**Guide robot for hospitals: product brief**

**Who and why**
- Visitors get lost, and staff leave their work to walk them. The robot takes a destination on a touch screen and leads the visitor there. It carries no goods.
- We sell through dealers, who install and repair it on site.
- It should look like a friendly figure with a face.

**Volume and cost**
- 300 a year
- Works cost up to €6,500, with tooling repaid within two years

**Size and mass**
- Up to 600 mm wide and long, and 1,100 mm high
- Turns on the spot within a 700 mm circle
- Up to 55 kg
- Screen readable by a follower, standing or in a wheelchair

**Duty**
- 1 m/s on level floors
- Ramps to 5° under power, never parked on one
- Door sills to 10 mm, driving forwards
- 8 hours per charge at an average of 60 W

**Loads**
- 300 N leaning down on the top
- 75 N sideways push at the top without falling over
- 300 N against the front
- 700 N from a foot on the front's lower edge
- 200 N blow on the emergency stop

**Safety**
- Emergency stop to ISO 13850, facing the follower
- Detects people, obstacles and stairs, and stops when its front touches something

**Must fit**
- Our dealers' charging dock: two sprung pins 118 mm apart, 33 mm above the floor, entered tail first, for a 25.6 V battery (29.2 V, 4 A)
- Infrared markers already on the hospitals' ceilings

**Environment**
- Indoors, wiped daily with water-based disinfectant
- A spilled drink must not reach the electronics

**Service**
- Battery and drives come out with hand tools in 30 minutes, without removing the upper body

**Design reasoning**

**1. What the brief asks of the base**

I plan for 48 kg, or 471 N. A 5° ramp with 0.5 m/s² of acceleration and about 12 N of rolling drag needs (48 × (9.81 × sin 5° + 0.5) + 12) × 0.0825 / 2 = 3.2 N·m at each of two 165 mm wheels. Eight hours at 60 W is 480 Wh. The hardest load is the push at the top: a tall figure on a small footprint wants to fall over, so mass goes low and the feet go wide.

**2. Turning on the spot: two driven wheels on the middle line**

A steered wheel needs room to swing the body. Two wheels 380 mm apart, driven at different speeds, turn the robot about its own centre. The front corners then sweep a circle of 573 mm.

A geared motor would have to fit between the tyre's inner face, 167.5 mm from the middle, and the battery bay's edge at 83 mm. That leaves 84.5 mm, too little for the usual in-line gearmotor of this torque. I put the motor inside the wheel: an outer-rotor motor without gears, 5 N·m rated and 10 N·m peak, turning at 116 rpm for 1 m/s. Each wheel runs on two 6003 bearings, which stand over 3 kN against the 471 N of the whole robot on one tyre.

**3. Keeping the tyres on the floor**

Rigid drive wheels among four castors would lose grip on an uneven floor. Each motor hangs in an aluminium carrier that slides on two hardened 12 mm posts, 10 mm down and 5 mm up. Two springs press it down with 2 × 2.67 N/mm × 15.5 mm = 83 N. With the motor's own weight, a tyre bears about 120 N. The tyre stands 50 mm outside the posts, so ball bushes carry the offset; plain bushes would lose part of the springs' force to friction.

**4. Feet against falling over**

Castors set farther out would swing beyond the skirt. The upward wheel travel is therefore short: after 5 mm the tyres become side feet. Four acetal skids, 4 mm off the floor and reaching 213 mm ahead of the centre and 210 mm behind it, are the feet ahead and astern. The 8 mm steel chassis and the battery keep the centre of mass at about 246 mm. Leaning 5° onto a tyre's edge, the robot takes 471 × (0.206 − 0.246 × tan 5°) / 0.98 = 89 N to push over.

The skids' 23° ramps also lift the small castors over a sill.

**5. Energy and the dock**

A 25.6 V, 20 Ah LiFePO4 pack holds 512 Wh. It lies between the wheels and goes in from below on a tray with four screws. The two dock contacts are 30 × 20 mm plates, centred 118 mm apart and 33 mm up, on an insulating block under the tail.

**6. A front that feels**

A soft edge alone would feel a touch but give little distance to stop in. Here a pressure-sensitive edge sits on a steel carrier that slides back 12 mm. Two springs hold it out with 15 N, and two switches sense the movement. Near obstacles, or over floor not yet seen, the robot keeps to 0.15 m/s. Braking at 2 m/s² then takes 0.15² / (2 × 2) = 6 mm, plus reaction time.

A foot's weight must not reach the spring guides. The carrier runs in four brass spools and on shelves of the nose skids, and its guide holes are 8 mm round 6 mm screws. A 4 × 20 mm bar welded under the edge stiffens it.

**7. Seeing people, stairs and ceiling**

- A laser scanner looks through a 20 mm slit between base and torso. On top of the head it would miss chairs and small children.
- A depth camera in the neck dips 20° to see the floor.
- Three ultrasonic pairs look straight ahead and 39° to each side.
- Six infrared sensors watch for drops, three at each end.
- A camera ahead of the screen looks straight up at the ceiling markers.

**8. Facing the follower**

The screen lies in the hat, about 930 mm up, and leans back 14° toward the person behind. Both speakers face the same way. So does the stop button: a red cap on a yellow background, with 9.8 mm left behind its rim for fingertips when latched. Its boss slides in a cup-shaped nut, so a blow on the rim does not cock the plunger. The button opens the motors' contactor and the driver's stop input, while the computers stay on.

**9. Shells that the cost aim allows**

There are ten large or long shells. If an injection mould for each cost €40,000, two years' robots would carry 10 × 40,000 / 600 = €667 apiece, a tenth of the cost aim. I vacuum form them and rout the openings. This asks for even walls, rounded edges and shapes that lift off the tool. Only small repeated plastic pieces are injection moulded: wheel trims, cover forks and hat blocks.

Formed shells are poor structure, so a frame of plates and eight 20 × 20 mm aluminium profiles carries the hat. A 75 N push at the top, from ahead or behind, puts 75 × 0.745 / 0.192 = 291 N on the front or rear pair of M6 standoffs at the waist.

**10. Spills and cables**

The hat's gutter drains down inside its wall. On the deck, 6 mm rubber collars surround the scanner and both cable openings, so that liquid runs off the edge instead.

Each motor's 7 mm cable leaves through the hollow axle and rises in a slack bow, with slots in the plates for its movement. Power and signals cross the deck through separate grommets, placed so that the scanner sees astern between them. Leads to the top disc and front cover have slack for unplugging.

**Making**
- Plates and brackets: laser cut, then tapped or bent. Chassis and deck are steel; the plates above them are aluminium.
- Motor housings, axles, posts, pillars and spools: turned. The axles' bearing seats and the posts are ground.
- Wheel carriers: milled.
- Stop cap and bezel, camera well and charging block: sintered nylon, without tools.
- Eyes and smile: printed in black resin.
- Panes, reflectors and light ring: laser-cut acrylic.
- Bought: motor parts, bearings, ball bushes, castors, battery, driver, computers, screen, sensors, safety edge and switches.

**Assembly**
1. Fit skirt, castors, pillars, posts and wheel carriers to the chassis.
2. Add bumper, drop sensors, charging block and skids from below.
3. Fit battery strap, driver, switchgear and boards; close the deck and add the light ring.
4. Build the upper body on the bench, raise the computer shelf into it, and fit the stop cap.
5. Screw the upper body to the deck through holes in the chassis.
6. Raise motors and battery from below.
7. Slide on the base covers; magnets hold the wheel rings.

Service reverses steps 7 and 6. The top disc also lifts off its magnets.

Battery and drives come out downward, so the robot must first be raised, and its 48 kg must not fall on the mechanic. Each dealer gets a service stand: two aluminium bars, 30 × 12 × 800 mm, and two notched trestles, set 600 mm apart. The bars go from side to side through the 20 mm slit, 55 mm ahead of the centre and 55 mm behind it, clear of cables and screws. Pads 4 mm thick on the bars bear on the waist plate, so that the torso's hem carries nothing. Two people lift the robot by the bars' ends, about 25 kg each, and lay them in the notches, 600 mm up; if the changes below make it heavier, a hoist takes the bars. The underside is then 350 mm above the floor. The robot can't slip off, because the bars lie between deck and waist plate. But about 471 × 0.070 / 0.715 = 46 N at its top would tip it over one bar and lift the other out of its notches. So a steel pin across each notch locks the bar down before anyone reaches underneath. The robot can then lean only about 2.5° before its light ring meets the other bar; a hard push may crack the ring, but the deck beneath it holds. The trestles' feet reach 400 mm ahead and behind, where 75 N at the top needs 75 × 1.33 / 471 = 0.21 m, and somewhat more once battery and drives are out. Each of the four waist standoffs carries at most about 471 / 4 = 118 N.

**Check against the brief**
- Size: met, at 496 wide, 514 long and 980 mm high.
- Turning circle: met, 573 mm.
- Mass: not shown. The estimated 48 kg leaves 7 kg under the limit for the changes below; add up theirs before release, and weigh the first robot.
- Screen for standing and seated followers: to be tested.
- 1 m/s: not shown. It takes 116 rpm with new tyres, and the drives reach 117, or 1.01 m/s; under 1 mm of squash or wear uses that up. The motors must be wound for more speed, and their torque worked out again.
- 5° ramp: torque met, 3.2 of 5 N·m. At the ramp's foot the skids touch, since 77 mm × tan 5° = 6.7 mm exceeds their 4 mm gap. They must slide there; to be tested.
- 10 mm sill: to be tested. A tyre needs about 120 N × 0.0825 m × sin 28.5° = 4.7 N·m to start climbing. After 5 mm its suspension is at the stop, and with up to 235 N on the tyre it needs 235 × 0.0825 × sin 20° = 6.6 N·m, above the rated 5 but within the peak of 10. It also needs good grip.
- 8 hours at 60 W: to be tested with a new pack, missed with an aged one. A new pack holds 512 Wh against 480, which leaves only 6% for its reserve. An aged pack will fall short. It must grow to 30 Ah, which at 80% still holds 25.6 × 30 × 0.8 = 614 Wh; the bay has to grow with it.
- 75 N push: to be tested. I estimate 89 N straight to the side, but diagonally, over the line from a tyre to a castor that has swivelled inward, only 471 × (0.173 − 0.246 × tan 3°) / 0.98 = 77 N, which leaves no margin. Feet between tyre and castor at each corner must move that line outward; they too have to clear a sill. Two castors already lift at roughly 26 N, so it rocks before it stands firm.
- 300 N on top, 300 N on the front, 700 N from a foot and 200 N on the stop: to be tested, the last two at the front's corners and the cap's rim.
- Emergency stop: missed. Colours and latching follow the standard, but at 365 mm it is low for a standing person and under the standard's 600 mm. On the back of the head a steady 200 N would tip the robot, with at least 200 × 0.6 = 120 N·m against 471 × 0.213 = 100 N·m. So it must move up into the hat, on the follower's side of the screen, where the push goes mostly down; its fit there is still to be drawn, and its place settled in the conformity assessment.
- Detection and stopping: to be tested at 0.15 m/s, missed at 1 m/s. From 1 m/s braking takes 250 mm, so an unseen obstacle is hit harder than the bumper can absorb. A safety-rated laser scanner must stop the drives in time for people's legs; its size and price have to be worked out. It sees only what crosses its slit, so whether the depth camera catches lower obstacles and stairs in time is to be tested. The drop sensors can't stop the robot from 1 m/s, since they look less than 250 mm ahead of the castors. The tail has no bumper, so the robot backs only into its dock.
- Dock: spacing, height and voltage met, at 118 mm, 33 mm and 25.6 V. The contacts lie 40 mm inside the tail's rearmost point, so the pins' reach must be checked on a dock, and charging at 4 A with it. Ceiling markers: to be tested.
- Disinfectant and spills: to be tested.
- Service in 30 minutes: to be tested. Battery and drives come out downward with the upper body in place, while the service stand holds the robot up; lifting it on counts toward the time.
- Cost: not costed. Formed shells, laser-cut plates and bought units serve it; the safety-rated scanner, brakes and larger battery tell against it. Parts and tooling must be priced against the €6,500 and the two years before release.

There is no parking brake. With power off the shorted windings only slow the robot, so on a ramp it creeps. An emergency stop can leave it there, so a safe stop on a ramp is missed: each drive needs a spring-applied brake of at least 471 × sin 5° × 0.0825 / 2 = 1.7 N·m; room for it has to be found.

The model that follows doesn't have these changes yet, nor the service stand. Brakes, faster motors, corner feet, scanner, higher stop button and larger battery hold up its release.

design.py (build123d, millimetres) builds the pieces and their assembly, and ends with product, the parts list, where each made piece names the folder of its shop programs. Its other words: bodies: what moves as one, the first standing still; joins: how the copies of a body hold; joints: a tree, each at 0 in the pose drawn; stops: copies that meet at the end of a range; followers: pushed along until they touch; rolls: how it runs on the floor; springs: their two ends; cables: drawn only; order: each copy with the way it comes from, and how far; show: about six seconds of the product at work; along: threaded on before the wire is fixed; yearly: how many are made in a year; spec: the ratings, loads, sizes and flows of such a product; drives: what moves each axis; tolerances: datums, sizes and fits that matter, by piece. Part 1 of 4:

FILE: design.py
"""Hospital guide robot: a round base on two hub motors and four castors, a cone torso, a bulb head and a tilted hat with a touch screen.
It faces -y; its left is +x."""
import functools
import math

from build123d import *


# Stock
WALL = 3.5  # formed shells
SHEET = 2  # bent steel brackets; a bend's inside radius is one thickness
PLATE = 4  # deck, upper plates and stop bracket
PANE = 3  # flat plastic panes
BOND = 0.1  # glue line
CLEAR = {2: 2.4, 3: 3.4, 4: 4.5, 5: 5.5, 6: 6.6, 10: 10.5}  # clearance holes
PITCH = {2: 0.4, 3: 0.5, 4: 0.7, 5: 0.8, 6: 1, 10: 1.5, 22: 1.5}
END_TAP = 16  # M6 threads in the ends of pillars, posts and uprights
GROMMET_HOLE, GROMMET_BORE, GROMMET_D, GROMMET_LIP = 30, 24, 37, 2.2
MAGNET_D, MAGNET_T, MAGNET_HOLE, CLINCH_HOLE, INSERT_D, INSERT_L = 8, 3, 8.2, 5.4, 5, 8

# Base: a circle at the shoulder, a rounded square of eight arcs at the foot
BASE_R, BASE_SHOULDER, BASE_TOP, BASE_ROUND = 248, 233, 243, 10
FOOT_HALF, FOOT_Z = 229, 62
FOOT_SQUARE, SIDE_ARC = 390, 12  # side radius less corner radius; half the angle of a side arc
COVER_SEAM = 0.5
FASCIA_Z, FASCIA_END, FASCIA_WALL, FASCIA_GAP = (83, 183), -72, 2.5, 0.15
RIB_Z, RIB_R, RIB_SUNK = (101, 166), 14, 4
RIB_TURN, RIB_END_R, RIB_RUN = 62, 30, 55  # the ribs run out instead of ending round
CAP_Z, CAP_R, CAP_WALL, RING_R, RING_WALL, TRIM_ROUND = 132, 57, 1.5, 68, 2, 1
RING_BORE, RING_MAGNET_AT, RING_MAGNET_Z, RING_PEG, PEG_HOLE = 24, 87, 36, 1, 8.3  # the ring's magnets stand out as pegs
REFLECTOR_AT, REFLECTOR_SPAN, REFLECTOR_H, REFLECTOR_OUT, REFLECTOR_IN, REFLECTOR_ROOM = 37, 34, 15, 1.5, 6, 0.8
SONAR_AT, SONAR_Z, SONAR_PITCH, SONAR_D = (-39, 0, 39), 205, 25, 14
SKIRT_HALF, SKIRT_FLARE, SKIRT_Z, SKIRT_WALL, SKIRT_ROUND = 227, 1.5, 44, 3, 1.5
SKIRT_OPENING, SKIRT_WHEEL_OPENING, SKIRT_BAY, SKIRT_EAR = 211, 222.4, 130, 8
FOOT_BLOCK_AT, FORK_AT, FORK_PLAY, FORK_JAW, FORK_TAB, FORK_DRAFT = 71, (20, -20, 70, -70), 0.3, 3, 18, 1.3
BLOCK_W, BLOCK_DEEP, BLOCK_H, BLOCK_HOLE, BLOCK_LEAD_IN = 22, 22, 12, 14, 3
LIGHT_R, LIGHT_BORE, LIGHT_SPACER, LIGHT_SCREW_R, LIGHT_HOLE, LED_R = 236.5, 196, 5, 202, 4, 213

# Torso, collar and stop button
TORSO_R, TORSO_Z, TORSO_TOP = 240, 263, 446.5
TORSO_LEAN, TORSO_ARC, TORSO_ROUND = (8, 23), 260, 1.5  # the wall leans in by the first angle at the hem, by the second above the arc
COLLAR_R, NECK_Z, NECK_BORE = (170, 166.5), 500, 135
NECK_WINDOW_Z, NECK_WINDOW_H, NECK_WINDOW_MID, NECK_WINDOW_SIDE = 474, 25, 22, (19, 71)
NECK_PANE_T, NECK_PANE_H, NECK_PANE_SPAN = 1.5, 35, 56
STOP_Z, STOP_CAP, STOP_CORNER = 365, (84, 88), 32
STOP_PROUD = 19  # latched, the cap leaves 9 mm for fingertips between its rim and the bezel
STOP_PANEL, STOP_TRAVEL, STOP_HOLE, STOP_STEM, STOP_STEM_TOP = -30, 4, 22.3, 16, 6  # 22 mm control-gear hole
STOP_NOTCH, STOP_KEY = (3.2, 24.1), (3, 1.5)  # the hole's notch to IEC 60947-5-1, and the plunger's key
STOP_OPENING, STOP_BOSS, STOP_SOCKET, STOP_PLAY, STOP_PIN = 72, 40, 20, 0.2, (17.5, 3)  # the cross screw's seat and height
STOP_BORDER, STOP_BEZEL_T = 18, 1.5  # the yellow bezel shows this wide all round the cap
STOP_SPIGOT_WALL, STOP_SPIGOT_LEAD_IN = 1.8, 0.6  # a spigot centres the bezel in the torso's opening
STOP_THREAD, STOP_NUT_D, STOP_NUT_L, STOP_NUT_FLOOR = 22, 45, 29.5, 8  # the switch's nut is a cup that ends just under the cross screw
STOP_SLIDE, STOP_NUT_CHAMFER = 0.3, 0.8  # play all round the cap's boss in that cup

# Head
HEAD_R, HEAD_Z, CHIN_R, HEAD_SEAM = 215, 690, 376, 0.18
EYE_X, EYE_Z, EYE_W, EYE_H = 94, 730, 11, 65
SMILE_HALF, SMILE_Z, SMILE_SAG, SMILE_W = 38, 649, 15, 7
INLAY_LIP, INLAY_BACK = 4, 1.5
NECK_RING_T, NECK_RING_SLOPE = 6, 30

# Hat: heights count from the head's rim, along the tilted axis
HAT_TILT, HEAD_RIM = 14, 110
BAND_R, BAND_H, BAND_WALL, BAND_BORE, BAND_ROUND = (185, 188), 32, 2.5, 173, 2
MIC_Z, MIC_HOLE = 17, 10
SPEAKER_AT, SPEAKER_Z, SPEAKER_R, GRILLE, GRILLE_HOLE, GRILLE_PITCH = 25, 16, 179, (8, 2), 4, 6  # in the back of the band
HAT_R, HAT_Z, HAT_TOP, HAT_BEAD_AT, HAT_BEAD = 195, 28, 142, 184, 5
HAT_LEDGE, HAT_BORE, HAT_LUG, HAT_LUG_R, DRAIN_R, DRAIN_D = 133, 166, 10, 158, 176, 3
HAT_BLOCK, HAT_BLOCK_TOE, HAT_BLOCK_BACK, HAT_BLOCK_WALL, HAT_BLOCK_DRAFT = (24, 49), 151, (166, 172), 3, 1.5
HAT_BLOCK_FOOT, HAT_BLOCK_ROUND = (27, 30), HAT_BLOCK_WALL / 2  # the toe's length and width; inside corners, and one wall more outside
HAT_BLOCK_AT, HAT_MAGNET_AT = (0, 55, 125, 180, 235, 305), (-30, 70, 110, 210)  # the blocks' screws pass beside the slope bracket
DISC_SEAL, DISC_SEAL_T, DISC_GAP, SCREEN_SEAM = (168, 172), 1.5, 1, 0.3  # the foam is squeezed by a third
BEZEL_R, GLASS_R, GLASS_CHORD = 177.5, 171, -94
SCREEN, SCREEN_Y, SCREEN_CASE = (240, 135), 3, (252, 150, 16)  # 10.8 inch panel
WELL_R, WELL_CHORD, WELL_WALL, WELL_CORNER, WELL_FLOOR_Y, WELL_DEPTH, WELL_ROUND = 164, -98, 2.5, 6, -131, 11, 2.5
TOP_WINDOW, TOP_WINDOW_T, TOP_WINDOW_LAP = (114, 32), 2, 4
TOP_CAMERA_EARS, TOP_CAMERA_BOSS = 130, 7

# Lanyard and staff card
LANYARD_TURN, LANYARD_W, LANYARD_T = -6.5, 17, 1
LANYARD_PATH = [(0, 392), (10, 404), (22, 420), (40, 441), (59, 456), (78, 466), (100, 473), (140, 479), (180, 481)]  # angle from the front, height
CARD, CARD_T, CARD_TOP, CARD_SLOT, CARD_OFF = (166, 128), 1.5, 390, (16, 4), 1.3

# Chassis and frame
CHASSIS_Z, CHASSIS_T, CHASSIS_HALF = 61, 8, 221
WHEEL_BAY, AXLE_BAY, LEAD_BAY = (162, 88), (116, 30), (95, 7)  # inner x and half length of the cut-outs; the last passes a motor's cable, bent to three diameters
DECK_Z, DECK_R = 231, 238
DAM_H, DAM_W, DAM_GRIP = 6, 5, 0.25  # rubber collars round the deck's openings: a spill runs off its edge, clear of the boards
PILLAR_D, PILLAR, FRONT_PILLAR = 16, (150, 78), (86, -172)
WAIST_STANDOFF, WAIST_AT, WAIST_R, DRIVER_WAY = 30, (130, 96), 233, 14  # a screwdriver reaches the waist through the chassis
PROFILE, PROFILE_CORE = 20, 5  # 20 x 20 slot 6 profile
LOWER_UPRIGHT, LOWER_AT, UPPER_UPRIGHT, UPPER_AT = 170, 90, 350, 70
NECK_PLATE_R, NECK_SCREW, NECK_STANDOFF = 160, (128, 74), 50
SLOPE_T, SLOPE_WIDE, SLOPE_LEG, SLOPE_FLANGE, SLOPE_SCREW, SLOPE_HOLE = 2.5, 164, 88, 116, (45, 104), 90
TOP_PLATE_R = 184

# Drive wheels: hub motor sizes run along the axle, outward from the tyre's middle
TRACK, WHEEL_D, WHEEL_W, TYRE_ROUND, TYRE_LIP = 380, 165, 45, 6, 2
RIM_D, RIM_BORE, RIM_STEP, RIM_FLOOR, RIM_SCREW_R = 140, 124, 118, 18, 66
BOSS_D, BOSS_END, BOSS_RELIEF = 46, 31, 30
BEARING_BORE, BEARING_D, BEARING_W, END_PLAY = 17, 35, 10, 0.2  # 6003-2RS, clearance C3
BEARING_SEAT, BEARING_JOURNAL = BEARING_D - 0.02, BEARING_BORE - 0.012  # N6, because the outer rings turn; g6, so that the standing inner rings slide on
COVER_T, SPIGOT_L, SPIGOT_BORE, SEAL_CORD, SEAL_GROOVE = 4, 5, 114, 1.5, (2, 1.15)
STATOR_D, STATOR_BORE, STACK, WINDING, AIR_GAP = 110, 60, (-8, 12), 4.5, 0.6
HUB_SEAT, HUB_FLANGE, HUB_FLANGE_T = 20, 64, 2
AXLE_COLLAR, AXLE_END, AXLE_FLATS, AXLE_BORE, PILOT_TAP = 22, -68, 14, 9, 10
SLEEVE_D, SLEEVE_BORE, SLEEVE_L, LEAD_SEAL_D = 9.3, 7, 7, 9.6
LEAD_D, PHASE_D, SIGNALS_D = 7, 1.7, 2  # a hybrid cable: three cores of 1 mm2, and two bundles of signal cores
KEY, KEY_SEAT, KEY_WAY, KEY_Z = (14, 6), 3.5, 2.8, 3  # DIN 6885 A 6 x 6 x 14
CIRCLIP_GROOVE = (19, 1.3)  # DIN 471, 20 x 1.2
ENCODER_R, READER_SCREWS = 23, 20

# Suspension and castors
BUMP, DROOP = 5, 10  # the short way up makes the tyres the feet against tipping sideways
POST_X, POST_Y, POST_D, POST_HEAD = 140, 45, 12, 18
CARRIER, CARRIER_Z, CLAMP, CLAMP_SCREW, CLAMP_SQUEEZE = (35, 120, 60), 83, (48, 10), (10, 13), 0.2
BUSH_D, BUSH_L, BUSH_PROUD, BUSH_SEAT = 21, 30, (1, 5), 21.02  # LM12UU, 36 apart; the upper one centres the spring
BUFFER_D, BUFFER_T = 20, 3
SPRING_D, SPRING_WIRE, SPRING_COILS, SPRING_FREE = 28, 2.5, 9, 103.5  # 41 N each as it stands, 15 N at full droop: a tyre bears 120 N, and the castors keep 230 N
CASTOR_AT, CASTOR_D, CASTOR_W, CASTOR_WHEEL, CASTOR_TRAIL, CASTOR_STEM, CASTOR_THREAD = (128, 155), 50, 48, 16.5, 19, 10, 25
CASTOR_SWING = 50  # at the height of the bumper's carrier

# Skids: feet against tipping ahead and astern, whose ramps lift the castors over a sill. Places count outward from the robot's middle
SKID_X, SKID_T, SKID_GAP, SKID_SEAT, SKID_HEEL = 66, 15, 4, (132, 193), 215
SKID_RAMP, SKID_TOE, SKID_SHELF, TAIL_RAMP = (24, 10), 16, 227, 8  # length and rise of a ramp; the toe's top; the end of the shelf under the bumper
SKID_SCREW_AT, SKID_GRIP, SKID_BORE = (162, 184), 13, 10

# Bumper
BUMPER_HALF, BUMPER_AHEAD, BUMPER_TURN, BUMPER_TOP, BUMPER_T = 233, 18, 21, 43, 4  # it ends so many degrees round the rear corners
STRIP_OUT, STRIP_H, STRIP_ROUND = 15, 25, 8
RAIL, RAIL_HOLE = (4, 20), (38, 30, 6)  # the flat bar behind the strip; place, height and size of the hole for its lead
BUMPER_W, BUMPER_TRAVEL = 18, 12  # pushed home, it still leads the fascia's ribs
SPOOL_AT, SPOOL_D, SPOOL_WAIST, SPOOL_L, SLIDE_PLAY = (198, 103), 20, 10, 27, 0.3  # the carrier slides in four spools, and on the nose skids
LUG, LUG_T, LUG_SCREW, LUG_HOLE = (38, 20, 17), 3, (11, 12), 8  # the hole is wide, so that no weight reaches the shoulder screw
NOSE_GUIDE, GUIDE_Z = (38, -148), 53
GUIDE_BLOCK, GUIDE_POCKET, GUIDE_SCREW, GUIDE_D, GUIDE_L = (25, 24, 16), (11, 10), (8, 17), 6, 25
RETURN_D, RETURN_WIRE, RETURN_COILS, RETURN_FREE = 10, 0.8, 7, 32  # the two hold 15 N, and the switches trip at 22 N
SWITCH_SCREWS, SWITCH_T, SWITCH_HINGE, LEVER_FREE, LEVER_HELD = 9.5, 6.4, (-8.6, 7.6), 12.5, 3  # the lever trips at 5 degrees
STRIKER, STRIKER_L, STRIKER_OUT, STRIKER_ON_LEVER = (15, 14), 8, 2.5, (5.5, 8.55)  # it is set to hold the lever in; a hit draws it away

# Electrics
BATTERY, PAD, TRAY_WALL, STRAP_W, STRAP_FOOT, STRAP_SCREW = (160, 190, 110), (110, 110, 9), 30, 120, 108, (98, 45)
BATTERY_BAY, BAY_Y, BATTERY_PLAY, TRAY_SCREW = (166, 206), 2, 3, (98, 20)  # the battery goes in from below
PAD_GAP = 6  # it squeezes the foam by a third
DRIVER, DRIVER_SCREW = (150, 97, 31), (70, 38)
CONTACTOR_AT, CONTACTOR_SCREWS, FUSE_AT, FUSE_SCREWS = (-50, 175), 52, (-92, 117), 56
RELAY_AT, RELAY_SCREWS = (-95, -125), 50
BOARD_T, BOARD_STANDOFF, BOARD_INSET = 1.6, 25, 5
POWER_AT, POWER_BOARD = (57, 151), (124, 82)
CONTROLLER_AT, CONTROLLER_BOARD = (0, -172), (104, 64)
POWER_PLUGS = {"battery": (-55, -19), "brake": (-55, -8), "coil": (-55, 1), "stop": (-55, 16.75), "dock": (-38, 34), "socket": (-12, 34), "charge": (30, 34), "driver": (55, 20),
               "computer": (-2, -34), "hat": (14, -34), "fan": (26, -34), "light": (40, -34), "controller": (55, 0)}
CONTROLLER_PLUGS = {"right switch": (-34, 26), "right drop": (-23, 26), "tail drop": (-11, 26), "edge": (0, 26), "nose drop": (11, 26), "left drop": (23, 26), "left switch": (34, 26),
                    "right sonar": (-30, -26), "right tail drop": (-15, -26), "nose sonar": (0, -26), "left tail drop": (15, -26), "left sonar": (30, -26),
                    "power": (46, 8), "driver": (46, -10), "computer": (-46, 10), "inertial": (-46, -10)}
CHARGE_Y, CHARGE_T, CHARGE_WING, CHARGE_FLANGE, CHARGE_SCREW, CHARGE_NOTCH, CHARGE_WINDOW = 205, 3, (76, 17, 49), (57, 24), (49, 191), 42, (18, 18, 31)
MAIN_SWITCH_X, MAIN_SWITCH_HOLE, SOCKET_X, SOCKET_HOLE, CHARGE_Z, SHROUD = -29, 23, 29, 12.2, 33, (31, 27, 28)
CONTACT, CONTACT_X, CONTACT_SCREWS = (30, 20, 3), 59, 18
TERMINAL_SLEEVE, TERMINAL_HOLE = (4.5, 3.2), 4.8  # a dock lead's lug is clamped to its contact through brass, not through the block
NOSE_DROP_Y, TAIL_DROP_Y, CORNER_DROP, CORNER_DROP_TURN, DROP_SCREWS = -191, 186, (172, 113), 35, 20
DROP_DIP, DROP_BRACKET, DROP_SEAT, DROP_FOOT_SCREW = 35, (28, 15, 22), 15, (8, -9)  # three look ahead, under the bumper, and three astern
SCANNER_Y, SCANNER_SPACER, SCANNER_SCREW, SCANNER_OPENING = -155, 25, 20, 54
SCANNER_HANGERS = [(-38, -130), (38, -130), (0, -192)]
INERTIAL_SCREWS = 36
COMPUTER, COMPUTER_SCREW = (150, 110, 45), (83, 35)
FAN_AT, FAN_SIDE, FAN_T, FAN_SCREWS, FAN_BORE, FAN_SLOT, FAN_BAR = (170, 0), 60, 15, 50, 57, 6, 4
STOP_FOOT, STOP_SCREW, STOP_WIDE, STOP_ABOVE = 160, (25, 196), 90, 47
CAMERA, CAMERA_FACE, CAMERA_DIP, CAMERA_LENSES = (110, 22, 22), (-146, 477), 20, (-42, 0, 27, 42)  # it sees the floor from 430 ahead of the bumper
CAMERA_SCREWS, CAMERA_FOOT, CAMERA_FOOT_SCREW, CAMERA_BRACKET_W = 50, -78, (25, -88), 70
TABLET_AT, TABLET, TABLET_SCREW = (0, -15), (120, 80, 22), (66, 30)
AMPLIFIER_AT, AMPLIFIER_SCREWS = (0, 58), 60
CLIP_X, CLIP_Y, CLIP_D, CLIP_T, CLIP_W, CLIP_SCREW = (78, 112), -108, 3, 1.2, 10, 10
CHASSIS_GROMMETS, DECK_GROMMETS = [(0, -124), (-28, 128)], [(-45, -95), (60, 115)]  # signal, power; the scanner looks astern between the deck's
NECK_GROMMETS, TOP_GROMMETS = [(0, -45), (0, 45)], [(-40, -88), (40, -88), (0, 135)]

# Bought parts
BUTTON_HEAD = {3: (5.7, 1.65, 2), 4: (7.6, 2.2, 2.5), 6: (10.5, 3.3, 4)}  # ISO 7380: across, high, socket
STANDOFF = {3: (5.5, 6), 4: (7, 8)}  # across flats, length of the stud and depth of the thread
BEARING_RINGS = (22.8, 23.2)
EAR_T, SOCKET = 2.5, (14, 9, 5)  # the units' mounting ears and plug sockets
CONTACTOR, FUSE_HOLDER, RELAY, POST_H = (40, 30, 45), (44, 20, 25), (42, 28, 36), 6
SCANNER, SCANNER_BASE, SONAR, SONAR_CAN = (50, 50, 70), 35, (46, 20, 8), 12
DROP_SENSOR, INERTIAL, AMPLIFIER, TOP_CAMERA_CASE, READER = (14, 12, 12), (26, 30, 12), (48, 36, 16), (110, 28, 22), (14, 8, 7.5)
ENCODER_W, ENCODER_T, LED_W, LED_T, SPEAKER, SPEAKER_MOUTH = 8, 2, 8, 2, (70, 24, 20), (52, 16)
STOP_NECK, STOP_BLOCK, STOP_FLANGE_AT = 12, (30, 36, 34), -36
MAIN_SWITCH_DEEP, MAIN_SWITCH_TABS, SOCKET_DEEP = 25, 7, 18.5

# Levels that follow
CHASSIS_TOP, DECK_TOP = CHASSIS_Z + CHASSIS_T, DECK_Z + PLATE
WAIST_Z = DECK_TOP + WAIST_STANDOFF
WAIST_TOP = WAIST_Z + PLATE
NECK_PLATE_Z = WAIST_TOP + LOWER_UPRIGHT
NECK_PLATE_TOP = NECK_PLATE_Z + PLATE
SLOPE_Z = NECK_PLATE_TOP + UPPER_UPRIGHT
TOP_PLATE_TOP = HAT_LEDGE - WALL - HAT_BLOCK[1]
BEZEL_Z = HAT_LEDGE + DISC_GAP
GLASS_Z = BEZEL_Z + PANE
BATTERY_Z = CHASSIS_Z
STRAP_TOP = BATTERY_Z + BATTERY[2] + PAD_GAP + SHEET
BOARD_Z = CHASSIS_TOP + BOARD_STANDOFF
SCANNER_Z = DECK_Z - SCANNER_SPACER
AXLE_Z = WHEEL_D / 2
CLAMP_Z = AXLE_Z - BEARING_BORE / 2 + 0.05
CARRIER_TOP = CARRIER_Z + CARRIER[2]
POST_SHOULDER = CARRIER_TOP + BUSH_PROUD[1] + BUMP + BUFFER_T
SLIDE_Z = BUMPER_TOP - BUMPER_T - SLIDE_PLAY
SKID_SCREW_Z = CHASSIS_Z - SKID_GRIP
RIM_MOUTH = COVER_T - WHEEL_W / 2
HUB_END, LEAD_Z = STACK[1] + HUB_FLANGE_T, (RIM_MOUTH + STACK[0]) / 2
FLATS_END = POST_X + CARRIER[0] / 2 - TRACK / 2

UP, DOWN = (Align.CENTER, Align.CENTER, Align.MIN), (Align.CENTER, Align.CENTER, Align.MAX)
FLIP = Rot(180, 0, 0)


def sin(degrees):
    return math.sin(math.radians(degrees))


def cos(degrees):
    return math.cos(math.radians(degrees))


def tan(degrees):
    return math.tan(math.radians(degrees))


def polar(r, angle, centre=(0, 0)):
    return (centre[0] + r * cos(angle), centre[1] + r * sin(angle))


def four(x, y, centre=(0, 0)):
    return [(centre[0] + i * x, centre[1] + j * y) for j in (-1, 1) for i in (1, -1)]


def pair(x, y=0, centre=(0, 0)):
    return [(centre[0] + i * x, centre[1] + y) for i in (1, -1)]


def flat(place):
    return (place.position.X, place.position.Y)


def corner_of(half, square):
    """Centre (on the diagonal) and radius of a corner arc of the base's plan."""
    return square * sin(SIDE_ARC), half - square * (1 - cos(SIDE_ARC) + sin(SIDE_ARC))


def base_at(z, out=0):
    """Half width and squareness of the base at a height."""
    up = (z - FOOT_Z) / (BASE_SHOULDER - FOOT_Z)
    return FOOT_HALF + (BASE_R - FOOT_HALF) * up + out, FOOT_SQUARE * (1 - up)


def base_point(angle, z, out=0):
    """The point of the base's front half that faces this many degrees to the left of straight ahead."""
    half, square = base_at(z, out)
    c, r = corner_of(half, square)
    if abs(angle) <= SIDE_ARC:
        return (*polar(r + square, angle - 90, (0, r + square - half)), z)
    return (*polar(r, angle - 90, (math.copysign(c, angle), -c)), z)


def on_base(angle, z, out=0):
    """A place on the base's wall; its -y points outward."""
    return Location(base_point(angle, z, out), (0, 0, angle))


def torso_r(z):
    """Radius of the torso's straight cone."""
    return TORSO_KNEE[0] - (z - TORSO_KNEE[1]) * tan(TORSO_LEAN[1])


def collar_r(z):
    return COLLAR_R[0] - (z - TORSO_TOP) * tan(COLLAR_LEAN)


def under_hat(y, height):
    """Height above the floor of the hat's plane at y."""
    return HAT.position.Z + height / cos(HAT_TILT) - (y - HAT.position.Y) * tan(HAT_TILT)


def in_hat(y, height):
    """The hat's own y of that point."""
    return (y - HAT.position.Y) / cos(HAT_TILT) - height * tan(HAT_TILT)


def bumper_arcs(half):
    """Radius and angle of each arc of the bumper, from its right end round the nose."""
    r = corner_of(half, FOOT_SQUARE)[1]
    end, side, corner = (r, BUMPER_TURN - SIDE_ARC), (r + FOOT_SQUARE, 2 * SIDE_ARC), (r, 90 - 2 * SIDE_ARC)
    return [end, side, corner, side, corner, side, end]


def bumper_end(half):
    """Where the bumper ends on the left."""
    c, r = corner_of(half, FOOT_SQUARE)
    return polar(r, BUMPER_TURN, (c, c - BUMPER_AHEAD))


CAP_BACK = FASCIA_GAP + RING_WALL + BOND
BASE_LEAN = math.degrees(math.atan2(BASE_R - FOOT_HALF, BASE_SHOULDER - FOOT_Z))
TORSO_CENTRE = polar(-TORSO_ARC, TORSO_LEAN[0], (TORSO_R, TORSO_Z))
TORSO_KNEE = polar(TORSO_ARC, TORSO_LEAN[1], TORSO_CENTRE)
COLLAR_LEAN = math.degrees(math.atan2(COLLAR_R[0] - COLLAR_R[1], NECK_Z - TORSO_TOP))
NECK_PANE_R = collar_r(NECK_WINDOW_Z) - WALL - 2 * BOND
STRIP_L = round(sum(r * math.radians(angle) for r, angle in bumper_arcs(BUMPER_HALF + STRIP_OUT / 2)))
GROMMET_COLLAR = (GROMMET_D + 1 + 2 * DAM_W, GROMMET_D + 1)
SCANNER_COLLAR = ((SCANNER_OPENING + 2 * DAM_W, 2 * DAM_W), (SCANNER[0] - 2 * DAM_GRIP, 4))  # side and corner radius, outside and inside
NOSE_R = bumper_arcs(BUMPER_HALF)[3][0]

# Places
HALVES = [Rot(0, 0, 0), Rot(0, 0, 180)]  # left and right, or front and rear
HAT = Pos(0, 0, HEAD_Z) * Rot(-HAT_TILT, 0, 0) * Pos(0, 0, HEAD_RIM)
WELL_FLOOR = Pos(0, WELL_FLOOR_Y, -WELL_DEPTH) * Rot(HAT_TILT, 0, 0)  # level with the floor, so that the camera looks straight up
TOP_CAMERA = HAT * Pos(0, 0, GLASS_Z) * WELL_FLOOR * Pos(0, 0, -WELL_WALL - TOP_CAMERA_BOSS)
STOP = Pos(0, torso_r(STOP_Z), STOP_Z) * Rot(TORSO_LEAN[1] - 90, 0, 0)
STOP_PIN_SEAT = Rot(0, 0, -90) * Pos(0, *STOP_PIN) * Rot(-90, 0, 0)  # the screw's head looks to the left, where the bezel curves away from the driver
BADGE = Pos(0, -torso_r(CARD_TOP), CARD_TOP) * Rot(90 - TORSO_LEAN[1], 0, 0)
MIC = Pos(0, -BAND_R[0] - (BAND_R[1] - BAND_R[0]) * MIC_Z / BAND_H, MIC_Z) * Rot(90, 0, 0)
WHEELS = [side * Pos(TRACK / 2, 0, AXLE_Z) * Rot(0, 90, 0) for side in HALVES]
CASTORS = [Pos(x, y, CHASSIS_Z) * Rot(0, 0, 90) for x, y in four(*CASTOR_AT)]
NOSE_SKIDS, TAIL_SKIDS = [[Pos(x, y) * Rot(0, 0, turn) * Rot(90, 0, 0) * Pos(0, 0, -SKID_T / 2) for x, y in pair(SKID_X)] for turn in (-90, 90)]
EDGE_LEAD = Pos(0, NOSE_R - BUMPER_HALF - BUMPER_AHEAD, RAIL_HOLE[1]) * Rot(0, 0, math.degrees(math.asin(RAIL_HOLE[0] / NOSE_R))) * Pos(0, -NOSE_R) * Rot(-90, 0, 0)  # z points inward
GUIDES, SPOOLS = pair(*NOSE_GUIDE), four(*SPOOL_AT)
STRIKERS = [Pos(x, y, BUMPER_TOP + STRIKER[1]) for x, y in pair(NOSE_GUIDE[0] - STRIKER[0], NOSE_GUIDE[1] - LUG_T - STRIKER_OUT)]  # their tips
SWITCHES = [Pos(*flat(tip), CHASSIS_Z - SWITCH_T / 2) * Rot(0, turn, 0) * Pos(-STRIKER_ON_LEVER[0], -STRIKER_ON_LEVER[1]) for tip, turn in zip(STRIKERS, (0, 180))]
DROP_BRACKETS = [half * Location((x, y, CHASSIS_Z), (0, 0, turn)) for half, middle in zip(HALVES, (NOSE_DROP_Y, -TAIL_DROP_Y))
                 for x, y, turn in ((-CORNER_DROP[0], -CORNER_DROP[1], -CORNER_DROP_TURN), (0, middle, 0), (CORNER_DROP[0], -CORNER_DROP[1], CORNER_DROP_TURN))]
DROP_ON_BRACKET = Pos(0, 0, -SHEET / 2) * Rot(90 + DROP_DIP, 0, 0) * Pos(0, -DROP_SEAT, SHEET / 2)  # z is the line of sight
DROPS = [place * DROP_ON_BRACKET for place in DROP_BRACKETS]
FOOT_BLOCKS = [half * on_base(s * FOOT_BLOCK_AT, CHASSIS_TOP, -WALL - 2 * BOND) for half in HALVES for s in (1, -1)]
FORKS = [half * on_base(angle, DECK_Z, -WALL - 2 * BOND) for half in HALVES for angle in FORK_AT]
RING_MAGNETS = [Rot(0, 0, 90) * on_base(RING_MAGNET_AT - 90, CAP_Z + s * RING_MAGNET_Z) * Rot(90 + BASE_LEAN, 0, 0) for s in (1, -1)]  # z points outward
CLIPS = [half * Pos(s * x, CLIP_Y, CHASSIS_Z) * Rot(0, 0, turn) * FLIP for half in HALVES for s in (1, -1) for x, turn in zip(CLIP_X, (-90, 90))]
REFLECTOR_CORNER, REFLECTOR_R = corner_of(*base_at(FOOT_Z + REFLECTOR_H / 2))
REFLECTORS = [half * Pos(s * REFLECTOR_CORNER, -REFLECTOR_CORNER, FOOT_Z) * Rot(0, 0, s * REFLECTOR_AT) for half in HALVES for s in (1, -1)]
NECK_PANE = Pos(0, -NECK_PANE_R, NECK_WINDOW_Z) * Rot(-COLLAR_LEAN, 0, 0) * Pos(0, NECK_PANE_R) * Rot(0, 0, -90 - NECK_PANE_SPAN / 2)
SONARS = [on_base(angle, SONAR_Z) * Rot(90, 0, 0) for angle in SONAR_AT]
WELL = HAT * Pos(0, 0, GLASS_Z)
TOP_PLATE = HAT * Pos(0, 0, TOP_PLATE_TOP)
SCREEN_SEAT = HAT * Pos(0, SCREEN_Y, GLASS_Z - BOND - SCREEN_CASE[2])
HAT_BLOCKS = [Rot(0, 0, angle) for angle in HAT_BLOCK_AT]
SPEAKER_SEAT = Pos(0, SPEAKER_R, SPEAKER_Z) * Rot(-90, 0, 0)  # z points outward
SPEAKERS = [Rot(0, 0, -s * SPEAKER_AT) * SPEAKER_SEAT for s in (1, -1)]
FAN = Pos(*FAN_AT, WAIST_TOP + FAN_T) * FLIP
MAIN_SWITCH, CHARGE_SOCKET, *CONTACTS = [Pos(x, CHARGE_Y, CHARGE_Z) * Rot(-90, 0, 0) for x in (MAIN_SWITCH_X, SOCKET_X, CONTACT_X, -CONTACT_X)]
UNIT_AT = {"battery": Pos(0, 0, BATTERY_Z), "driver": Pos(0, 0, STRAP_TOP), "contactor": Pos(*CONTACTOR_AT, CHASSIS_TOP), "fuse": Pos(*FUSE_AT, CHASSIS_TOP),
           "relay": Pos(*RELAY_AT, CHASSIS_TOP) * Rot(0, 0, 90), "scanner": Pos(0, SCANNER_Y, SCANNER_Z), "inertial": Pos(0, 0, DECK_Z) * FLIP, "computer": Pos(0, 0, WAIST_TOP),
           "camera": Pos(0, *CAMERA_FACE) * Rot(90 + CAMERA_DIP, 0, 0) * Pos(0, 0, -CAMERA[2]),
           "tablet": TOP_PLATE * Pos(*TABLET_AT), "amplifier": TOP_PLATE * Pos(*AMPLIFIER_AT), "screen": SCREEN_SEAT, "top camera": TOP_CAMERA * FLIP}

# Hole patterns
POSTS = [(POST_X, -POST_Y), (POST_X, POST_Y), (-POST_X, POST_Y), (-POST_X, -POST_Y)]
PILLARS = [*four(*PILLAR), *pair(*FRONT_PILLAR)]
SKIRT_SCREWS = [(0, -215), (0, 215), *four(110, 203)]
FOOT_SCREWS = [flat(place * Pos(0, BLOCK_HOLE)) for place in FOOT_BLOCKS]
CLIP_SCREWS = [flat(place * Pos(CLIP_SCREW, 0)) for place in CLIPS]
GUIDE_SCREWS = [at for x, y in GUIDES for at in pair(GUIDE_SCREW[0], BUMPER_TRAVEL + GUIDE_SCREW[1], (x, y))]
LUG_SCREWS = [at for lug in GUIDES for at in pair(LUG_SCREW[0], -LUG_SCREW[1], lug)]
SWITCH_HOLES = [flat(place * Pos(s * SWITCH_SCREWS / 2, 0)) for place in SWITCHES for s in (1, -1)]
DROP_FOOT_HOLES = [flat(place * Pos(*at)) for place in DROP_BRACKETS for at in pair(*DROP_FOOT_SCREW)]
SKID_SCREWS = [at for y in SKID_SCREW_AT for at in four(SKID_X, y)]
POWER_HOLES = four(POWER_BOARD[0] / 2 - BOARD_INSET, POWER_BOARD[1] / 2 - BOARD_INSET)
CONTROLLER_HOLES = four(CONTROLLER_BOARD[0] / 2 - BOARD_INSET, CONTROLLER_BOARD[1] / 2 - BOARD_INSET)
BOARD_HOLES = [(at[0] + x, at[1] + y) for at, holes in ((POWER_AT, POWER_HOLES), (CONTROLLER_AT, CONTROLLER_HOLES)) for x, y in holes]
SWITCHGEAR_HOLES = [*pair(CONTACTOR_SCREWS / 2, 0, CONTACTOR_AT), *pair(FUSE_SCREWS / 2, 0, FUSE_AT), *[flat(UNIT_AT["relay"] * Pos(*at)) for at in pair(RELAY_SCREWS / 2)]]
CONTACT_HOLES = [x + s * CONTACT_SCREWS / 2 for x in (CONTACT_X, -CONTACT_X) for s in (1, -1)]
DOCK_TERMINALS = CONTACT_HOLES[1:3]
LIGHT_SCREWS = [polar(LIGHT_SCREW_R, 60 * k) for k in range(6)]
SCANNER_HOLES = [(s * SCANNER_SCREW, SCANNER_Y + s * SCANNER_SCREW) for s in (1, -1)]
FAN_HOLES = four(FAN_SCREWS / 2, FAN_SCREWS / 2, FAN_AT)
HAT_SCREWS, HAT_MAGNETS = [[polar(HAT_LUG_R, angle) for angle in angles] for angles in (HAT_BLOCK_AT, HAT_MAGNET_AT)]
SLOPE_HOLES = [(x, in_hat(y, TOP_PLATE_TOP - PLATE)) for x, y in four(*SLOPE_SCREW)]
GRILLE_HOLES = [speaker * at for speaker in SPEAKERS for at in GridLocations(GRILLE_PITCH, GRILLE_PITCH, *GRILLE).local_locations]
HAT_UNIT_HOLES = [*four(*TABLET_SCREW, TABLET_AT), *pair(AMPLIFIER_SCREWS / 2, 0, AMPLIFIER_AT)]
CHASSIS_TAPS = {5: [*SKID_SCREWS, *SPOOLS], 4: [*SKIRT_SCREWS, *GUIDE_SCREWS, *CLIP_SCREWS, *SWITCHGEAR_HOLES, *four(*STRAP_SCREW), *four(*TRAY_SCREW), *pair(*CHARGE_SCREW)],
                3: [*BOARD_HOLES, *DROP_FOOT_HOLES], 2: SWITCH_HOLES}
CHASSIS_HOLES = {CLEAR[6]: [*PILLARS, *POSTS], CLEAR[5]: FOOT_SCREWS}
DECK_TAPS = {3: [*LIGHT_SCREWS, *pair(INERTIAL_SCREWS / 2)]}
WAIST_TAPS = {4: [*four(*COMPUTER_SCREW), *FAN_HOLES]}
NECK_PLATE_TAPS = {4: [*four(*NECK_SCREW), *pair(*CAMERA_FOOT_SCREW)]}
TOP_PLATE_TAPS = {4: HAT_SCREWS, 3: HAT_UNIT_HOLES}

# Sockets of the bought units: the place on the case, and the way that it faces
FRONT, REAR, LEFT, RIGHT, ABOVE, BELOW = (0, -1, 0), (0, 1, 0), (1, 0, 0), (-1, 0, 0), (0, 0, 1), (0, 0, -1)
DRIVER_CASE = (DRIVER[0] - 24, *DRIVER[1:])
PORTS = {"battery": {name: ((x, BATTERY[1] / 2, 92), REAR) for name, x in (("plus", -65), ("minus", -22), ("board", 2), ("charge", 36), ("gauge", 64))},
         "driver": {**{name: ((x, DRIVER[1] / 2, 16), REAR) for name, x in (("plus", -42), ("minus", -22), ("logic", 20), ("gauge", 44))},
                    **{name: ((x, -DRIVER[1] / 2, 16), FRONT) for name, x in (("bus", 40), ("phases", -50))},
                    **{side: ((way[0] * DRIVER_CASE[0] / 2, 0, 16), way) for side, way in (("left", LEFT), ("right", RIGHT))}},
         "contactor": {"coil": ((4, -9, CONTACTOR[2]), ABOVE)},
         "relay": {name: ((x, 0, RELAY[2]), ABOVE) for name, x in (("phases", 10), ("coil", -10))},
         "scanner": {"data": ((0, SCANNER[1] / 2, 9), REAR)},
         "inertial": {"data": ((0, INERTIAL[1] / 2, 6), REAR)},
         "computer": {"power": ((60, COMPUTER[1] / 2, 25), REAR),
                      **{name: ((x, -COMPUTER[1] / 2, z), FRONT) for name, x, z in (("controller", -55, 24), ("scanner", -36, 24), ("camera", -12, 32), ("top camera", 8, 32), ("tablet", 28, 32))}},
         "camera": {"data": ((-45, 0, 0), BELOW)},
         "tablet": {"power": ((46, -TABLET[1] / 2, 14), FRONT), "network": ((-34, -TABLET[1] / 2, 14), FRONT), "microphone": ((28, -TABLET[1] / 2, 14), FRONT),
                    "screen": ((TABLET[0] / 2, 0, 11), LEFT), "sound": ((-TABLET[0] / 2, 0, 11), RIGHT)},
         "amplifier": {"in": ((-AMPLIFIER[0] / 2, -10, 10), RIGHT), "left": ((12, AMPLIFIER[1] / 2, 9), REAR), "right": ((-12, AMPLIFIER[1] / 2, 9), REAR)},
         "screen": {"video": ((100, -18, 0), BELOW)},
         "top camera": {"data": ((-TOP_CAMERA_CASE[0] / 2, 0, 14), RIGHT)}}
TERMINALS = {"contactor": pair(10, 7), "fuse": pair(14)}

# Middle lines of the bent brackets
MID = SHEET / 2
TRAY_LINE = [(s * (BATTERY[1] / 2 + SHEET + MID), z) for s, z in ((-1, TRAY_WALL), (-1, MID), (1, MID), (1, TRAY_WALL))]
STRAP_LEG, STRAP_RISE = BATTERY[0] / 2 + BATTERY_PLAY + MID, STRAP_TOP - CHASSIS_TOP - MID
STRAP_LINE = [(-STRAP_FOOT, MID), (-STRAP_LEG, MID), (-STRAP_LEG, STRAP_RISE), (STRAP_LEG, STRAP_RISE), (STRAP_LEG, MID), (STRAP_FOOT, MID)]
SLOPE_HEIGHT, SLOPE_LEVEL = TOP_PLATE_TOP - PLATE - SLOPE_T / 2, SLOPE_Z + SLOPE_T / 2
SLOPE_LINE = [*[(y, under_hat(y, SLOPE_HEIGHT)) for y in (-SLOPE_FLANGE, -SLOPE_LEG)], (-SLOPE_LEG, SLOPE_LEVEL), (SLOPE_LEG, SLOPE_LEVEL),
              *[(y, under_hat(y, SLOPE_HEIGHT)) for y in (SLOPE_LEG, SLOPE_FLANGE)]]
STOP_TIP, STOP_LEVEL = (STOP * Pos(0, -STOP_ABOVE, STOP_PANEL - PLATE / 2)).position, WAIST_TOP + PLATE / 2
STOP_LINE = [(STOP_FOOT, STOP_LEVEL), (STOP_TIP.Y + (STOP_TIP.Z - STOP_LEVEL) * tan(TORSO_LEAN[1]), STOP_LEVEL), (STOP_TIP.Y, STOP_TIP.Z)]
CAMERA_TIP, CAMERA_LEVEL = (UNIT_AT["camera"] * Pos(0, 7, -MID)).position, NECK_PLATE_TOP + MID
CAMERA_LINE = [(CAMERA_TIP.Y, CAMERA_TIP.Z), (CAMERA_TIP.Y + (CAMERA_TIP.Z - CAMERA_LEVEL) * tan(CAMERA_DIP), CAMERA_LEVEL), (CAMERA_FOOT, CAMERA_LEVEL)]
DROP_LINE = [(-DROP_BRACKET[1], -MID), (0, -MID), polar(DROP_BRACKET[2], DROP_DIP - 90, (0, -MID))]


# ---------------------------------------------------------------- shared sketches and bodies

def outline(half, square, z=0):
    """The base's plan: four flat side arcs and four corner arcs."""
    c, r = corner_of(half, square)
    start, end = polar(r, SIDE_ARC, (c, c)), polar(r, 90 - SIDE_ARC, (c, c))
    arcs = [((start[0], -start[1]), (half, 0), start), (start, polar(r, 45, (c, c)), end)]
    return Wire([Edge.make_three_point_arc(*[Vector(x, y, z).rotate(Axis.Z, turn) for x, y in arc]) for turn in range(0, 360, 90) for arc in arcs])


def plan(half):
    return Face(outline(half, FOOT_SQUARE))


def circles(places, d):
    with BuildSketch() as sketch:
        with Locations(*places):
            Circle(d / 2)
    return sketch.sketch


def turned(points):
    """A body of revolution about z from its half section."""
    with BuildPart() as body:
        with BuildSketch(Plane.XZ):
            Polygon(*points, align=None)
        revolve(axis=Axis.Z)
    return body.part


def tube(outside, bore, length):
    with BuildPart() as ring:
        Cylinder(outside / 2, length, align=UP)
        Cylinder(bore / 2, length, align=UP, mode=Mode.SUBTRACT)
    return ring.part


def bent(line, thickness=SHEET):
    """The section of a bent bracket about its middle line."""
    points = [Vector(p) for p in line]
    ways = [(b - a).normalized() for a, b in zip(points, points[1:])]
    normals = [Vector(-w.Y, w.X) for w in (ways[0], *ways, ways[-1])]
    mitres = [(a + b) * (thickness / 2 / (1 + a.dot(b))) for a, b in zip(normals, normals[1:])]
    with BuildSketch() as section:
        Polygon(*[p - m for p, m in zip(points, mitres)], *[p + m for p, m in zip(points, mitres)][::-1], align=None)
        for point, mitre, a, b in zip(points[1:], mitres[1:], ways, ways[1:]):
            inside = math.copysign(1, a.cross(b).Z)
            fillet(section.vertices().sort_by_distance(point + mitre * inside)[0], thickness)
            fillet(section.vertices().sort_by_distance(point - mitre * inside)[0], 2 * thickness)
    return section.sketch


def drilled(part_holes, thickness):
    """The holes and threads that are drilled through a plate, to be taken from it."""
    return [Solid.make_cylinder(d / 2, thickness, Plane((x, y, 0))) for d, places in part_holes.items() for x, y in places]


@functools.cache
def base_body(out):
    """The base's skin, or a surface so far outside it; it runs on past the trim lines."""
    centre = (BASE_R - BASE_ROUND, BASE_SHOULDER)
    end = polar(BASE_ROUND + out, 45, centre)
    with BuildPart() as body:
        with BuildSketch(Plane.XZ):
            with BuildLine():
                CenterArc(centre, BASE_ROUND + out, 0, 45)
                Polyline(end, (end[0] - 20, end[1] + 20), (0, end[1] + 45), (0, BASE_SHOULDER), (BASE_R + out, BASE_SHOULDER))
            make_face()
        revolve(axis=Axis.Z)
        add(Solid.make_loft([outline(*base_at(z, out), z) for z in (FOOT_Z - 12, BASE_SHOULDER)], ruled=True))
    return body.part


def rib(z, radius):
    """One rib of the fascia: it follows the wall, and dives into it at both ends."""
    point = lambda angle: Vector(base_point(angle, z, FASCIA_GAP + FASCIA_WALL - RIB_SUNK))
    centre = polar(-RIB_END_R, RIB_TURN - 90, tuple(point(RIB_TURN))[:2])
    dive = [Vector(*polar(RIB_END_R, angle - 90, centre), z) for angle in (RIB_TURN, (RIB_TURN + 87) / 2, 87)]
    left = [Edge.make_three_point_arc(point(SIDE_ARC + 1e-9), point(45), point(RIB_TURN)), Edge.make_three_point_arc(*dive),
            Edge.make_line(dive[-1], dive[-1] + Vector(*polar(RIB_RUN, 87)))]
    path = Wire([*[edge.mirror(Plane.YZ) for edge in left], Edge.make_three_point_arc(point(-SIDE_ARC), point(0), point(SIDE_ARC)), *left])
    start = Plane(path @ 0, x_dir=(0, 0, 1), z_dir=path % 0)
    return Solid.sweep(Face(Wire.make_circle(radius, start)), path)


@functools.cache
def fascia_body(depth):
    """The fascia's skin, or a surface so far under it."""
    with BuildPart() as body:
        add(Solid.make_loft([outline(*base_at(z, FASCIA_GAP + FASCIA_WALL - depth), z) for z in (FASCIA_Z[0] - 10, FASCIA_Z[1] + 10)], ruled=True))
        for z in RIB_Z:
            add(rib(z, RIB_R - depth))
    return body.part


def skirt_body(out, bottom=SKIRT_Z):
    flare = SKIRT_FLARE / (CHASSIS_Z - SKIRT_Z)
    with BuildPart() as body:
        add(Solid.make_loft([outline(SKIRT_HALF + out + flare * (CHASSIS_Z - z), FOOT_SQUARE, z) for z in (bottom, CHASSIS_Z + out)], ruled=True))
        fillet(body.edges().group_by(Axis.Z)[-1], SKIRT_WALL + SKIRT_ROUND + out)
    return body.part


@functools.cache
def torso_body(out, ease=0):
    """The torso's skin, or a surface so far outside it; ease rounds the shoulder further."""
    hem, knee = [polar(TORSO_ARC + out, angle, TORSO_CENTRE) for angle in (TORSO_LEAN[0] - 3, TORSO_LEAN[1])]
    top = (knee[0] - (TORSO_TOP + out - knee[1]) * tan(TORSO_LEAN[1]), TORSO_TOP + out)
    with BuildPart() as body:
        with BuildSketch(Plane.XZ) as section:
            with BuildLine():
                RadiusArc(hem, knee, -TORSO_ARC - out)
                Polyline(knee, top, (0, top[1]), (0, hem[1]), hem)
            make_face()
            fillet(section.vertices().sort_by_distance(top)[0], WALL + TORSO_ROUND + out + ease)
        revolve(axis=Axis.Z)
    return body.part

def collar_body(out, bottom=TORSO_TOP + 2 * BOND):
    edge = lambda z: (collar_r(z) + out / cos(COLLAR_LEAN), z)
    with BuildPart() as body:
        with BuildSketch(Plane.XZ) as section:
            Polygon((0, bottom), edge(bottom), edge(NECK_Z + out), (0, NECK_Z + out), align=None)
            fillet(section.vertices().sort_by_distance(edge(NECK_Z))[0], WALL + TORSO_ROUND + out)
        revolve(axis=Axis.Z)
    return body.part


def head_r(z, out=0):
    """Radius of the head below its widest line."""
    return HEAD_R - CHIN_R + math.sqrt((CHIN_R + out) ** 2 - (HEAD_Z - z) ** 2)


@functools.cache
def head_body(out, side):
    """The front (-1) or rear (1) half of the head: a ball above, a flatter arc below."""
    low, widest = (head_r(NECK_Z - 15, out), NECK_Z - 15), (HEAD_R + out, HEAD_Z)
    with BuildPart() as body:
        with BuildSketch(Plane.XZ):
            with BuildLine():
                RadiusArc(low, widest, -CHIN_R - out)
                CenterArc((0, HEAD_Z), HEAD_R + out, 0, 90)
                Polyline((0, HEAD_Z + HEAD_R + out), (0, NECK_Z - 40), low)
            make_face()
        revolve(axis=Axis((0, 0, 0), (0, 0, side)), revolution_arc=180)
    return body.part


def band_body(out, top=BAND_H):
    lean = (BAND_R[1] - BAND_R[0]) / BAND_H
    edge = lambda z: (BAND_R[0] + lean * z + out, z)
    with BuildPart() as body:
        with BuildSketch(Plane.XZ) as section:
            Polygon((0, -out), edge(-out), edge(top), (0, top), align=None)
            if BAND_ROUND + out > 0:
                fillet(section.vertices().sort_by_distance(edge(0))[0], BAND_ROUND + out)
        revolve(axis=Axis.Z)
    return body.part


def hat_body(out, bottom=HAT_Z):
    """The hat's cone, the bead round its top and the ledge inside the bead."""
    centre = (HAT_BEAD_AT, HAT_TOP - HAT_BEAD)
    lean = math.degrees(math.atan2(HAT_R - HAT_BEAD_AT - HAT_BEAD, centre[1] - HAT_Z))
    outer, inner, ledge = polar(HAT_BEAD + out, lean, centre), polar(HAT_BEAD + out, 170, centre), HAT_LEDGE + out
    with BuildPart() as body:
        with BuildSketch(Plane.XZ):
            with BuildLine():
                CenterArc(centre, HAT_BEAD + out, lean, 170 - lean)
                Polyline(inner, (inner[0] - (inner[1] - ledge) * tan(10), ledge), (0, ledge), (0, bottom), (outer[0] + (outer[1] - bottom) * tan(lean), bottom), outer)
            make_face()
        revolve(axis=Axis.Z)
    return body.part


def eye_outline(x, grow=0):
    with BuildSketch() as eye:
        with Locations((x, EYE_Z)):
            SlotOverall(EYE_H + 2 * grow, EYE_W + 2 * grow, rotation=90)
    return eye.sketch


def smile_outline(grow=0):
    arc = Edge.make_three_point_arc((-SMILE_HALF, SMILE_Z), (0, SMILE_Z - SMILE_SAG), (SMILE_HALF, SMILE_Z))
    with BuildSketch() as smile:
        SlotArc(arc, SMILE_W + 2 * grow)
    return smile.sketch


def neck_openings():
    """A rounded square for the colour lens, a long opening each side for the depth pair."""
    inner, outer = NECK_WINDOW_SIDE
    with BuildSketch() as openings:
        with Locations((0, NECK_WINDOW_Z)):
            RectangleRounded(NECK_WINDOW_MID, NECK_WINDOW_H, 5)
        for s in (1, -1):
            with BuildSketch(mode=Mode.PRIVATE) as side:
                Polygon(*[(s * x, NECK_WINDOW_Z + z * NECK_WINDOW_H) for x, z in ((inner, -0.25), (inner + 16, -0.5), (outer, -0.5), (outer, 0.5), (inner + 16, 0.5), (inner, 0.25))][::s], align=None)
                fillet(side.vertices(), 7)
            add(side.sketch)
    return openings.sketch


def skirt_opening():
    with BuildSketch() as opening:
        add(plan(SKIRT_WHEEL_OPENING))
        Rectangle(2 * BASE_R, 2 * SKIRT_BAY, mode=Mode.INTERSECT)
        add(plan(SKIRT_OPENING))
        add(circles(SKIRT_SCREWS, 2 * SKIRT_EAR), mode=Mode.SUBTRACT)
        fillet([v for v in opening.vertices() if is_corner(opening.sketch, v)], 3.5)
    return opening.sketch


def hat_opening():
    with BuildSketch() as opening:
        Circle(HAT_BORE)
        add(circles(HAT_MAGNETS, 2 * HAT_LUG), mode=Mode.SUBTRACT)
        fillet([v for v in opening.vertices() if is_corner(opening.sketch, v)], 6)
    return opening.sketch


def is_corner(sketch, vertex):
    """Whether two edges meet here at an angle."""
    ways = [edge % end for edge in sketch.edges() for end in (0, 1) if (edge @ end - Vector(vertex)).length < 1e-4]
    return len(ways) == 2 and abs(ways[0].dot(ways[1])) < 0.99


def lead_slots(inner):
    """A slot on each side, from this x outward, for the motors' cables."""
    with BuildSketch() as slots:
        with Locations(*pair(inner + WHEEL_W)):
            RectangleRounded(2 * WHEEL_W, 2 * LEAD_BAY[1], 4)
    return slots.sketch


def stop_hole():
    """The notch, toward -y, takes the switch's lug."""
    wide, across = STOP_NOTCH
    with BuildSketch() as hole:
        Circle(STOP_HOLE / 2)
        Rectangle(wide, across - STOP_HOLE / 2, align=(Align.CENTER, Align.MAX))
    return hole.sketch


def segment(r, chord, corner):
    """The part of a disc that lies ahead of a chord."""
    with BuildSketch() as sketch:
        Circle(r)
        split(bisect_by=Plane.XZ.offset(-chord))
        fillet(sketch.vertices(), corner)
    return sketch.sketch


# ---------------------------------------------------------------- base shells

def base_cover():
    """One half of the base, notched for two reflectors and drilled for the magnets of one wheel ring."""
    with BuildPart() as cover:
        add(base_body(0))
        add(base_body(-WALL), mode=Mode.SUBTRACT)
        with Locations((0, -COVER_SEAM / 2, FOOT_Z)):
            Box(3 * BASE_R, 2 * BASE_R, BASE_TOP - FOOT_Z, align=(Align.CENTER, Align.MAX, Align.MIN), mode=Mode.INTERSECT)
        with BuildSketch(*[Plane(place) for place in REFLECTORS[:2]]):
            add(reflector_outline(5, REFLECTOR_ROOM))
        extrude(amount=REFLECTOR_H + BOND, mode=Mode.SUBTRACT)
        with Locations(*RING_MAGNETS):
            Cylinder(PEG_HOLE / 2, 3 * WALL, mode=Mode.SUBTRACT)
    return cover.part


def reflector_outline(radial=0, ends=0):
    with BuildSketch() as sketch:
        Circle(REFLECTOR_R + REFLECTOR_OUT + radial)
        Circle(REFLECTOR_R - REFLECTOR_IN - radial, mode=Mode.SUBTRACT)
        Rectangle(2 * (REFLECTOR_R * sin(REFLECTOR_SPAN / 2) + ends), BASE_R, align=(Align.CENTER, Align.MAX), mode=Mode.INTERSECT)
    return sketch.sketch


def make_front_cover():
    with BuildPart() as cover:
        add(base_cover())
        with Locations(*[on_base(angle, SONAR_Z) * Pos(x, 0) * Rot(90, 0, 0) for angle in SONAR_AT for x, _ in pair(SONAR_PITCH / 2)]):
            Cylinder(SONAR_D / 2, 6 * WALL, mode=Mode.SUBTRACT)
    return cover.part


def make_rear_cover():
    return base_cover()


def make_fascia():
    with BuildPart() as fascia:
        add(fascia_body(0))
        add(fascia_body(FASCIA_WALL), mode=Mode.SUBTRACT)
        with Locations((0, FASCIA_END, FASCIA_Z[0])):
            Box(3 * BASE_R, BASE_R, FASCIA_Z[1] - FASCIA_Z[0], align=(Align.CENTER, Align.MAX, Align.MIN), mode=Mode.INTERSECT)
    return fascia.part


def side_trim(back, wall, radius, bore=0):
    """A round trim that lies so far off the base's left side."""
    with BuildPart() as trim:
        with BuildSketch(Plane.YZ):
            with Locations((0, CAP_Z)):
                Circle(radius)
                if bore:
                    Circle(bore, mode=Mode.SUBTRACT)
        extrude(amount=2 * BASE_R)
        add(base_body(back + wall), mode=Mode.INTERSECT)
        add(base_body(back), mode=Mode.SUBTRACT)
        fillet(trim.faces().filter_by(lambda face: face.normal_at().X > 0.9)[0].edges(), TRIM_ROUND)
    return trim.part


def make_wheel_cap():
    return side_trim(CAP_BACK, CAP_WALL, CAP_R)


def make_wheel_ring():
    """It spans the covers' seam, and comes off before them."""
    with BuildPart() as ring:
        add(side_trim(FASCIA_GAP, RING_WALL, RING_R, RING_BORE))
        with Locations(*RING_MAGNETS):
            Cylinder(MAGNET_HOLE / 2, 3 * WALL, mode=Mode.SUBTRACT)
    return ring.part


def make_reflector():
    with BuildPart() as reflector:
        extrude(reflector_outline(), amount=REFLECTOR_H)
    return reflector.part


def lean_at(angle):
    """How far the base's wall moves outward for each millimetre of height."""
    return (on_base(angle, CAP_Z).inverse() * on_base(angle, CAP_Z - 1)).position.Y


def make_foot_block():
    """It is bonded inside a cover: its face follows the wall, and its seat lies on the chassis."""
    radius = corner_of(*base_at(CHASSIS_TOP, -WALL - 2 * BOND))[1]
    with BuildPart() as block:
        with Locations((0, radius, 0)):
            add(turned([(0, 0), (radius, 0), (radius + lean_at(FOOT_BLOCK_AT) * BLOCK_H, BLOCK_H), (0, BLOCK_H)]))
        with Locations((0, BLOCK_DEEP, 0)):
            Box(BLOCK_W, 2 * BLOCK_DEEP, 3 * BLOCK_H, align=(Align.CENTER, Align.MAX, Align.CENTER), mode=Mode.INTERSECT)
        chamfer(block.edges().filter_by(Axis.Z).group_by(Axis.Y)[-1], 5)
        chamfer(block.faces().sort_by(Axis.Z)[0].edges().filter_by(GeomType.LINE), BLOCK_LEAD_IN)  # it rides up onto the chassis
        with Locations((0, BLOCK_HOLE, 0)):
            Cylinder(INSERT_D / 2, BLOCK_H, align=UP, mode=Mode.SUBTRACT)  # takes an M4 heat-set insert
    return block.part


def make_cover_fork():
    """It slides onto the deck's edge, and holds the cover's rim. Its draft follows the cover's curve."""
    floor, ceiling, tip = -FORK_PLAY, PLATE + FORK_PLAY, BLOCK_DEEP
    root, toe = base_at(DECK_Z, -WALL - 2 * BOND)[0] - DECK_R - 2 * FORK_PLAY, lean_at(FORK_AT[0]) * FORK_TAB
    with BuildPart() as fork:
        with BuildSketch(Plane.YZ):
            Polygon((0, 0), (toe, -FORK_TAB), (toe + FORK_JAW, -FORK_TAB), (toe + FORK_JAW, floor - FORK_JAW), (tip, floor - FORK_JAW), (tip, floor - 1), (tip - 4, floor), (root, floor),
                    (root, ceiling), (tip - 4, ceiling), (tip, ceiling + 1), (tip, ceiling + FORK_JAW), (FORK_JAW, ceiling + FORK_JAW), align=None)
        extrude(amount=BLOCK_W / 2, both=True, taper=FORK_DRAFT)
    return fork.part
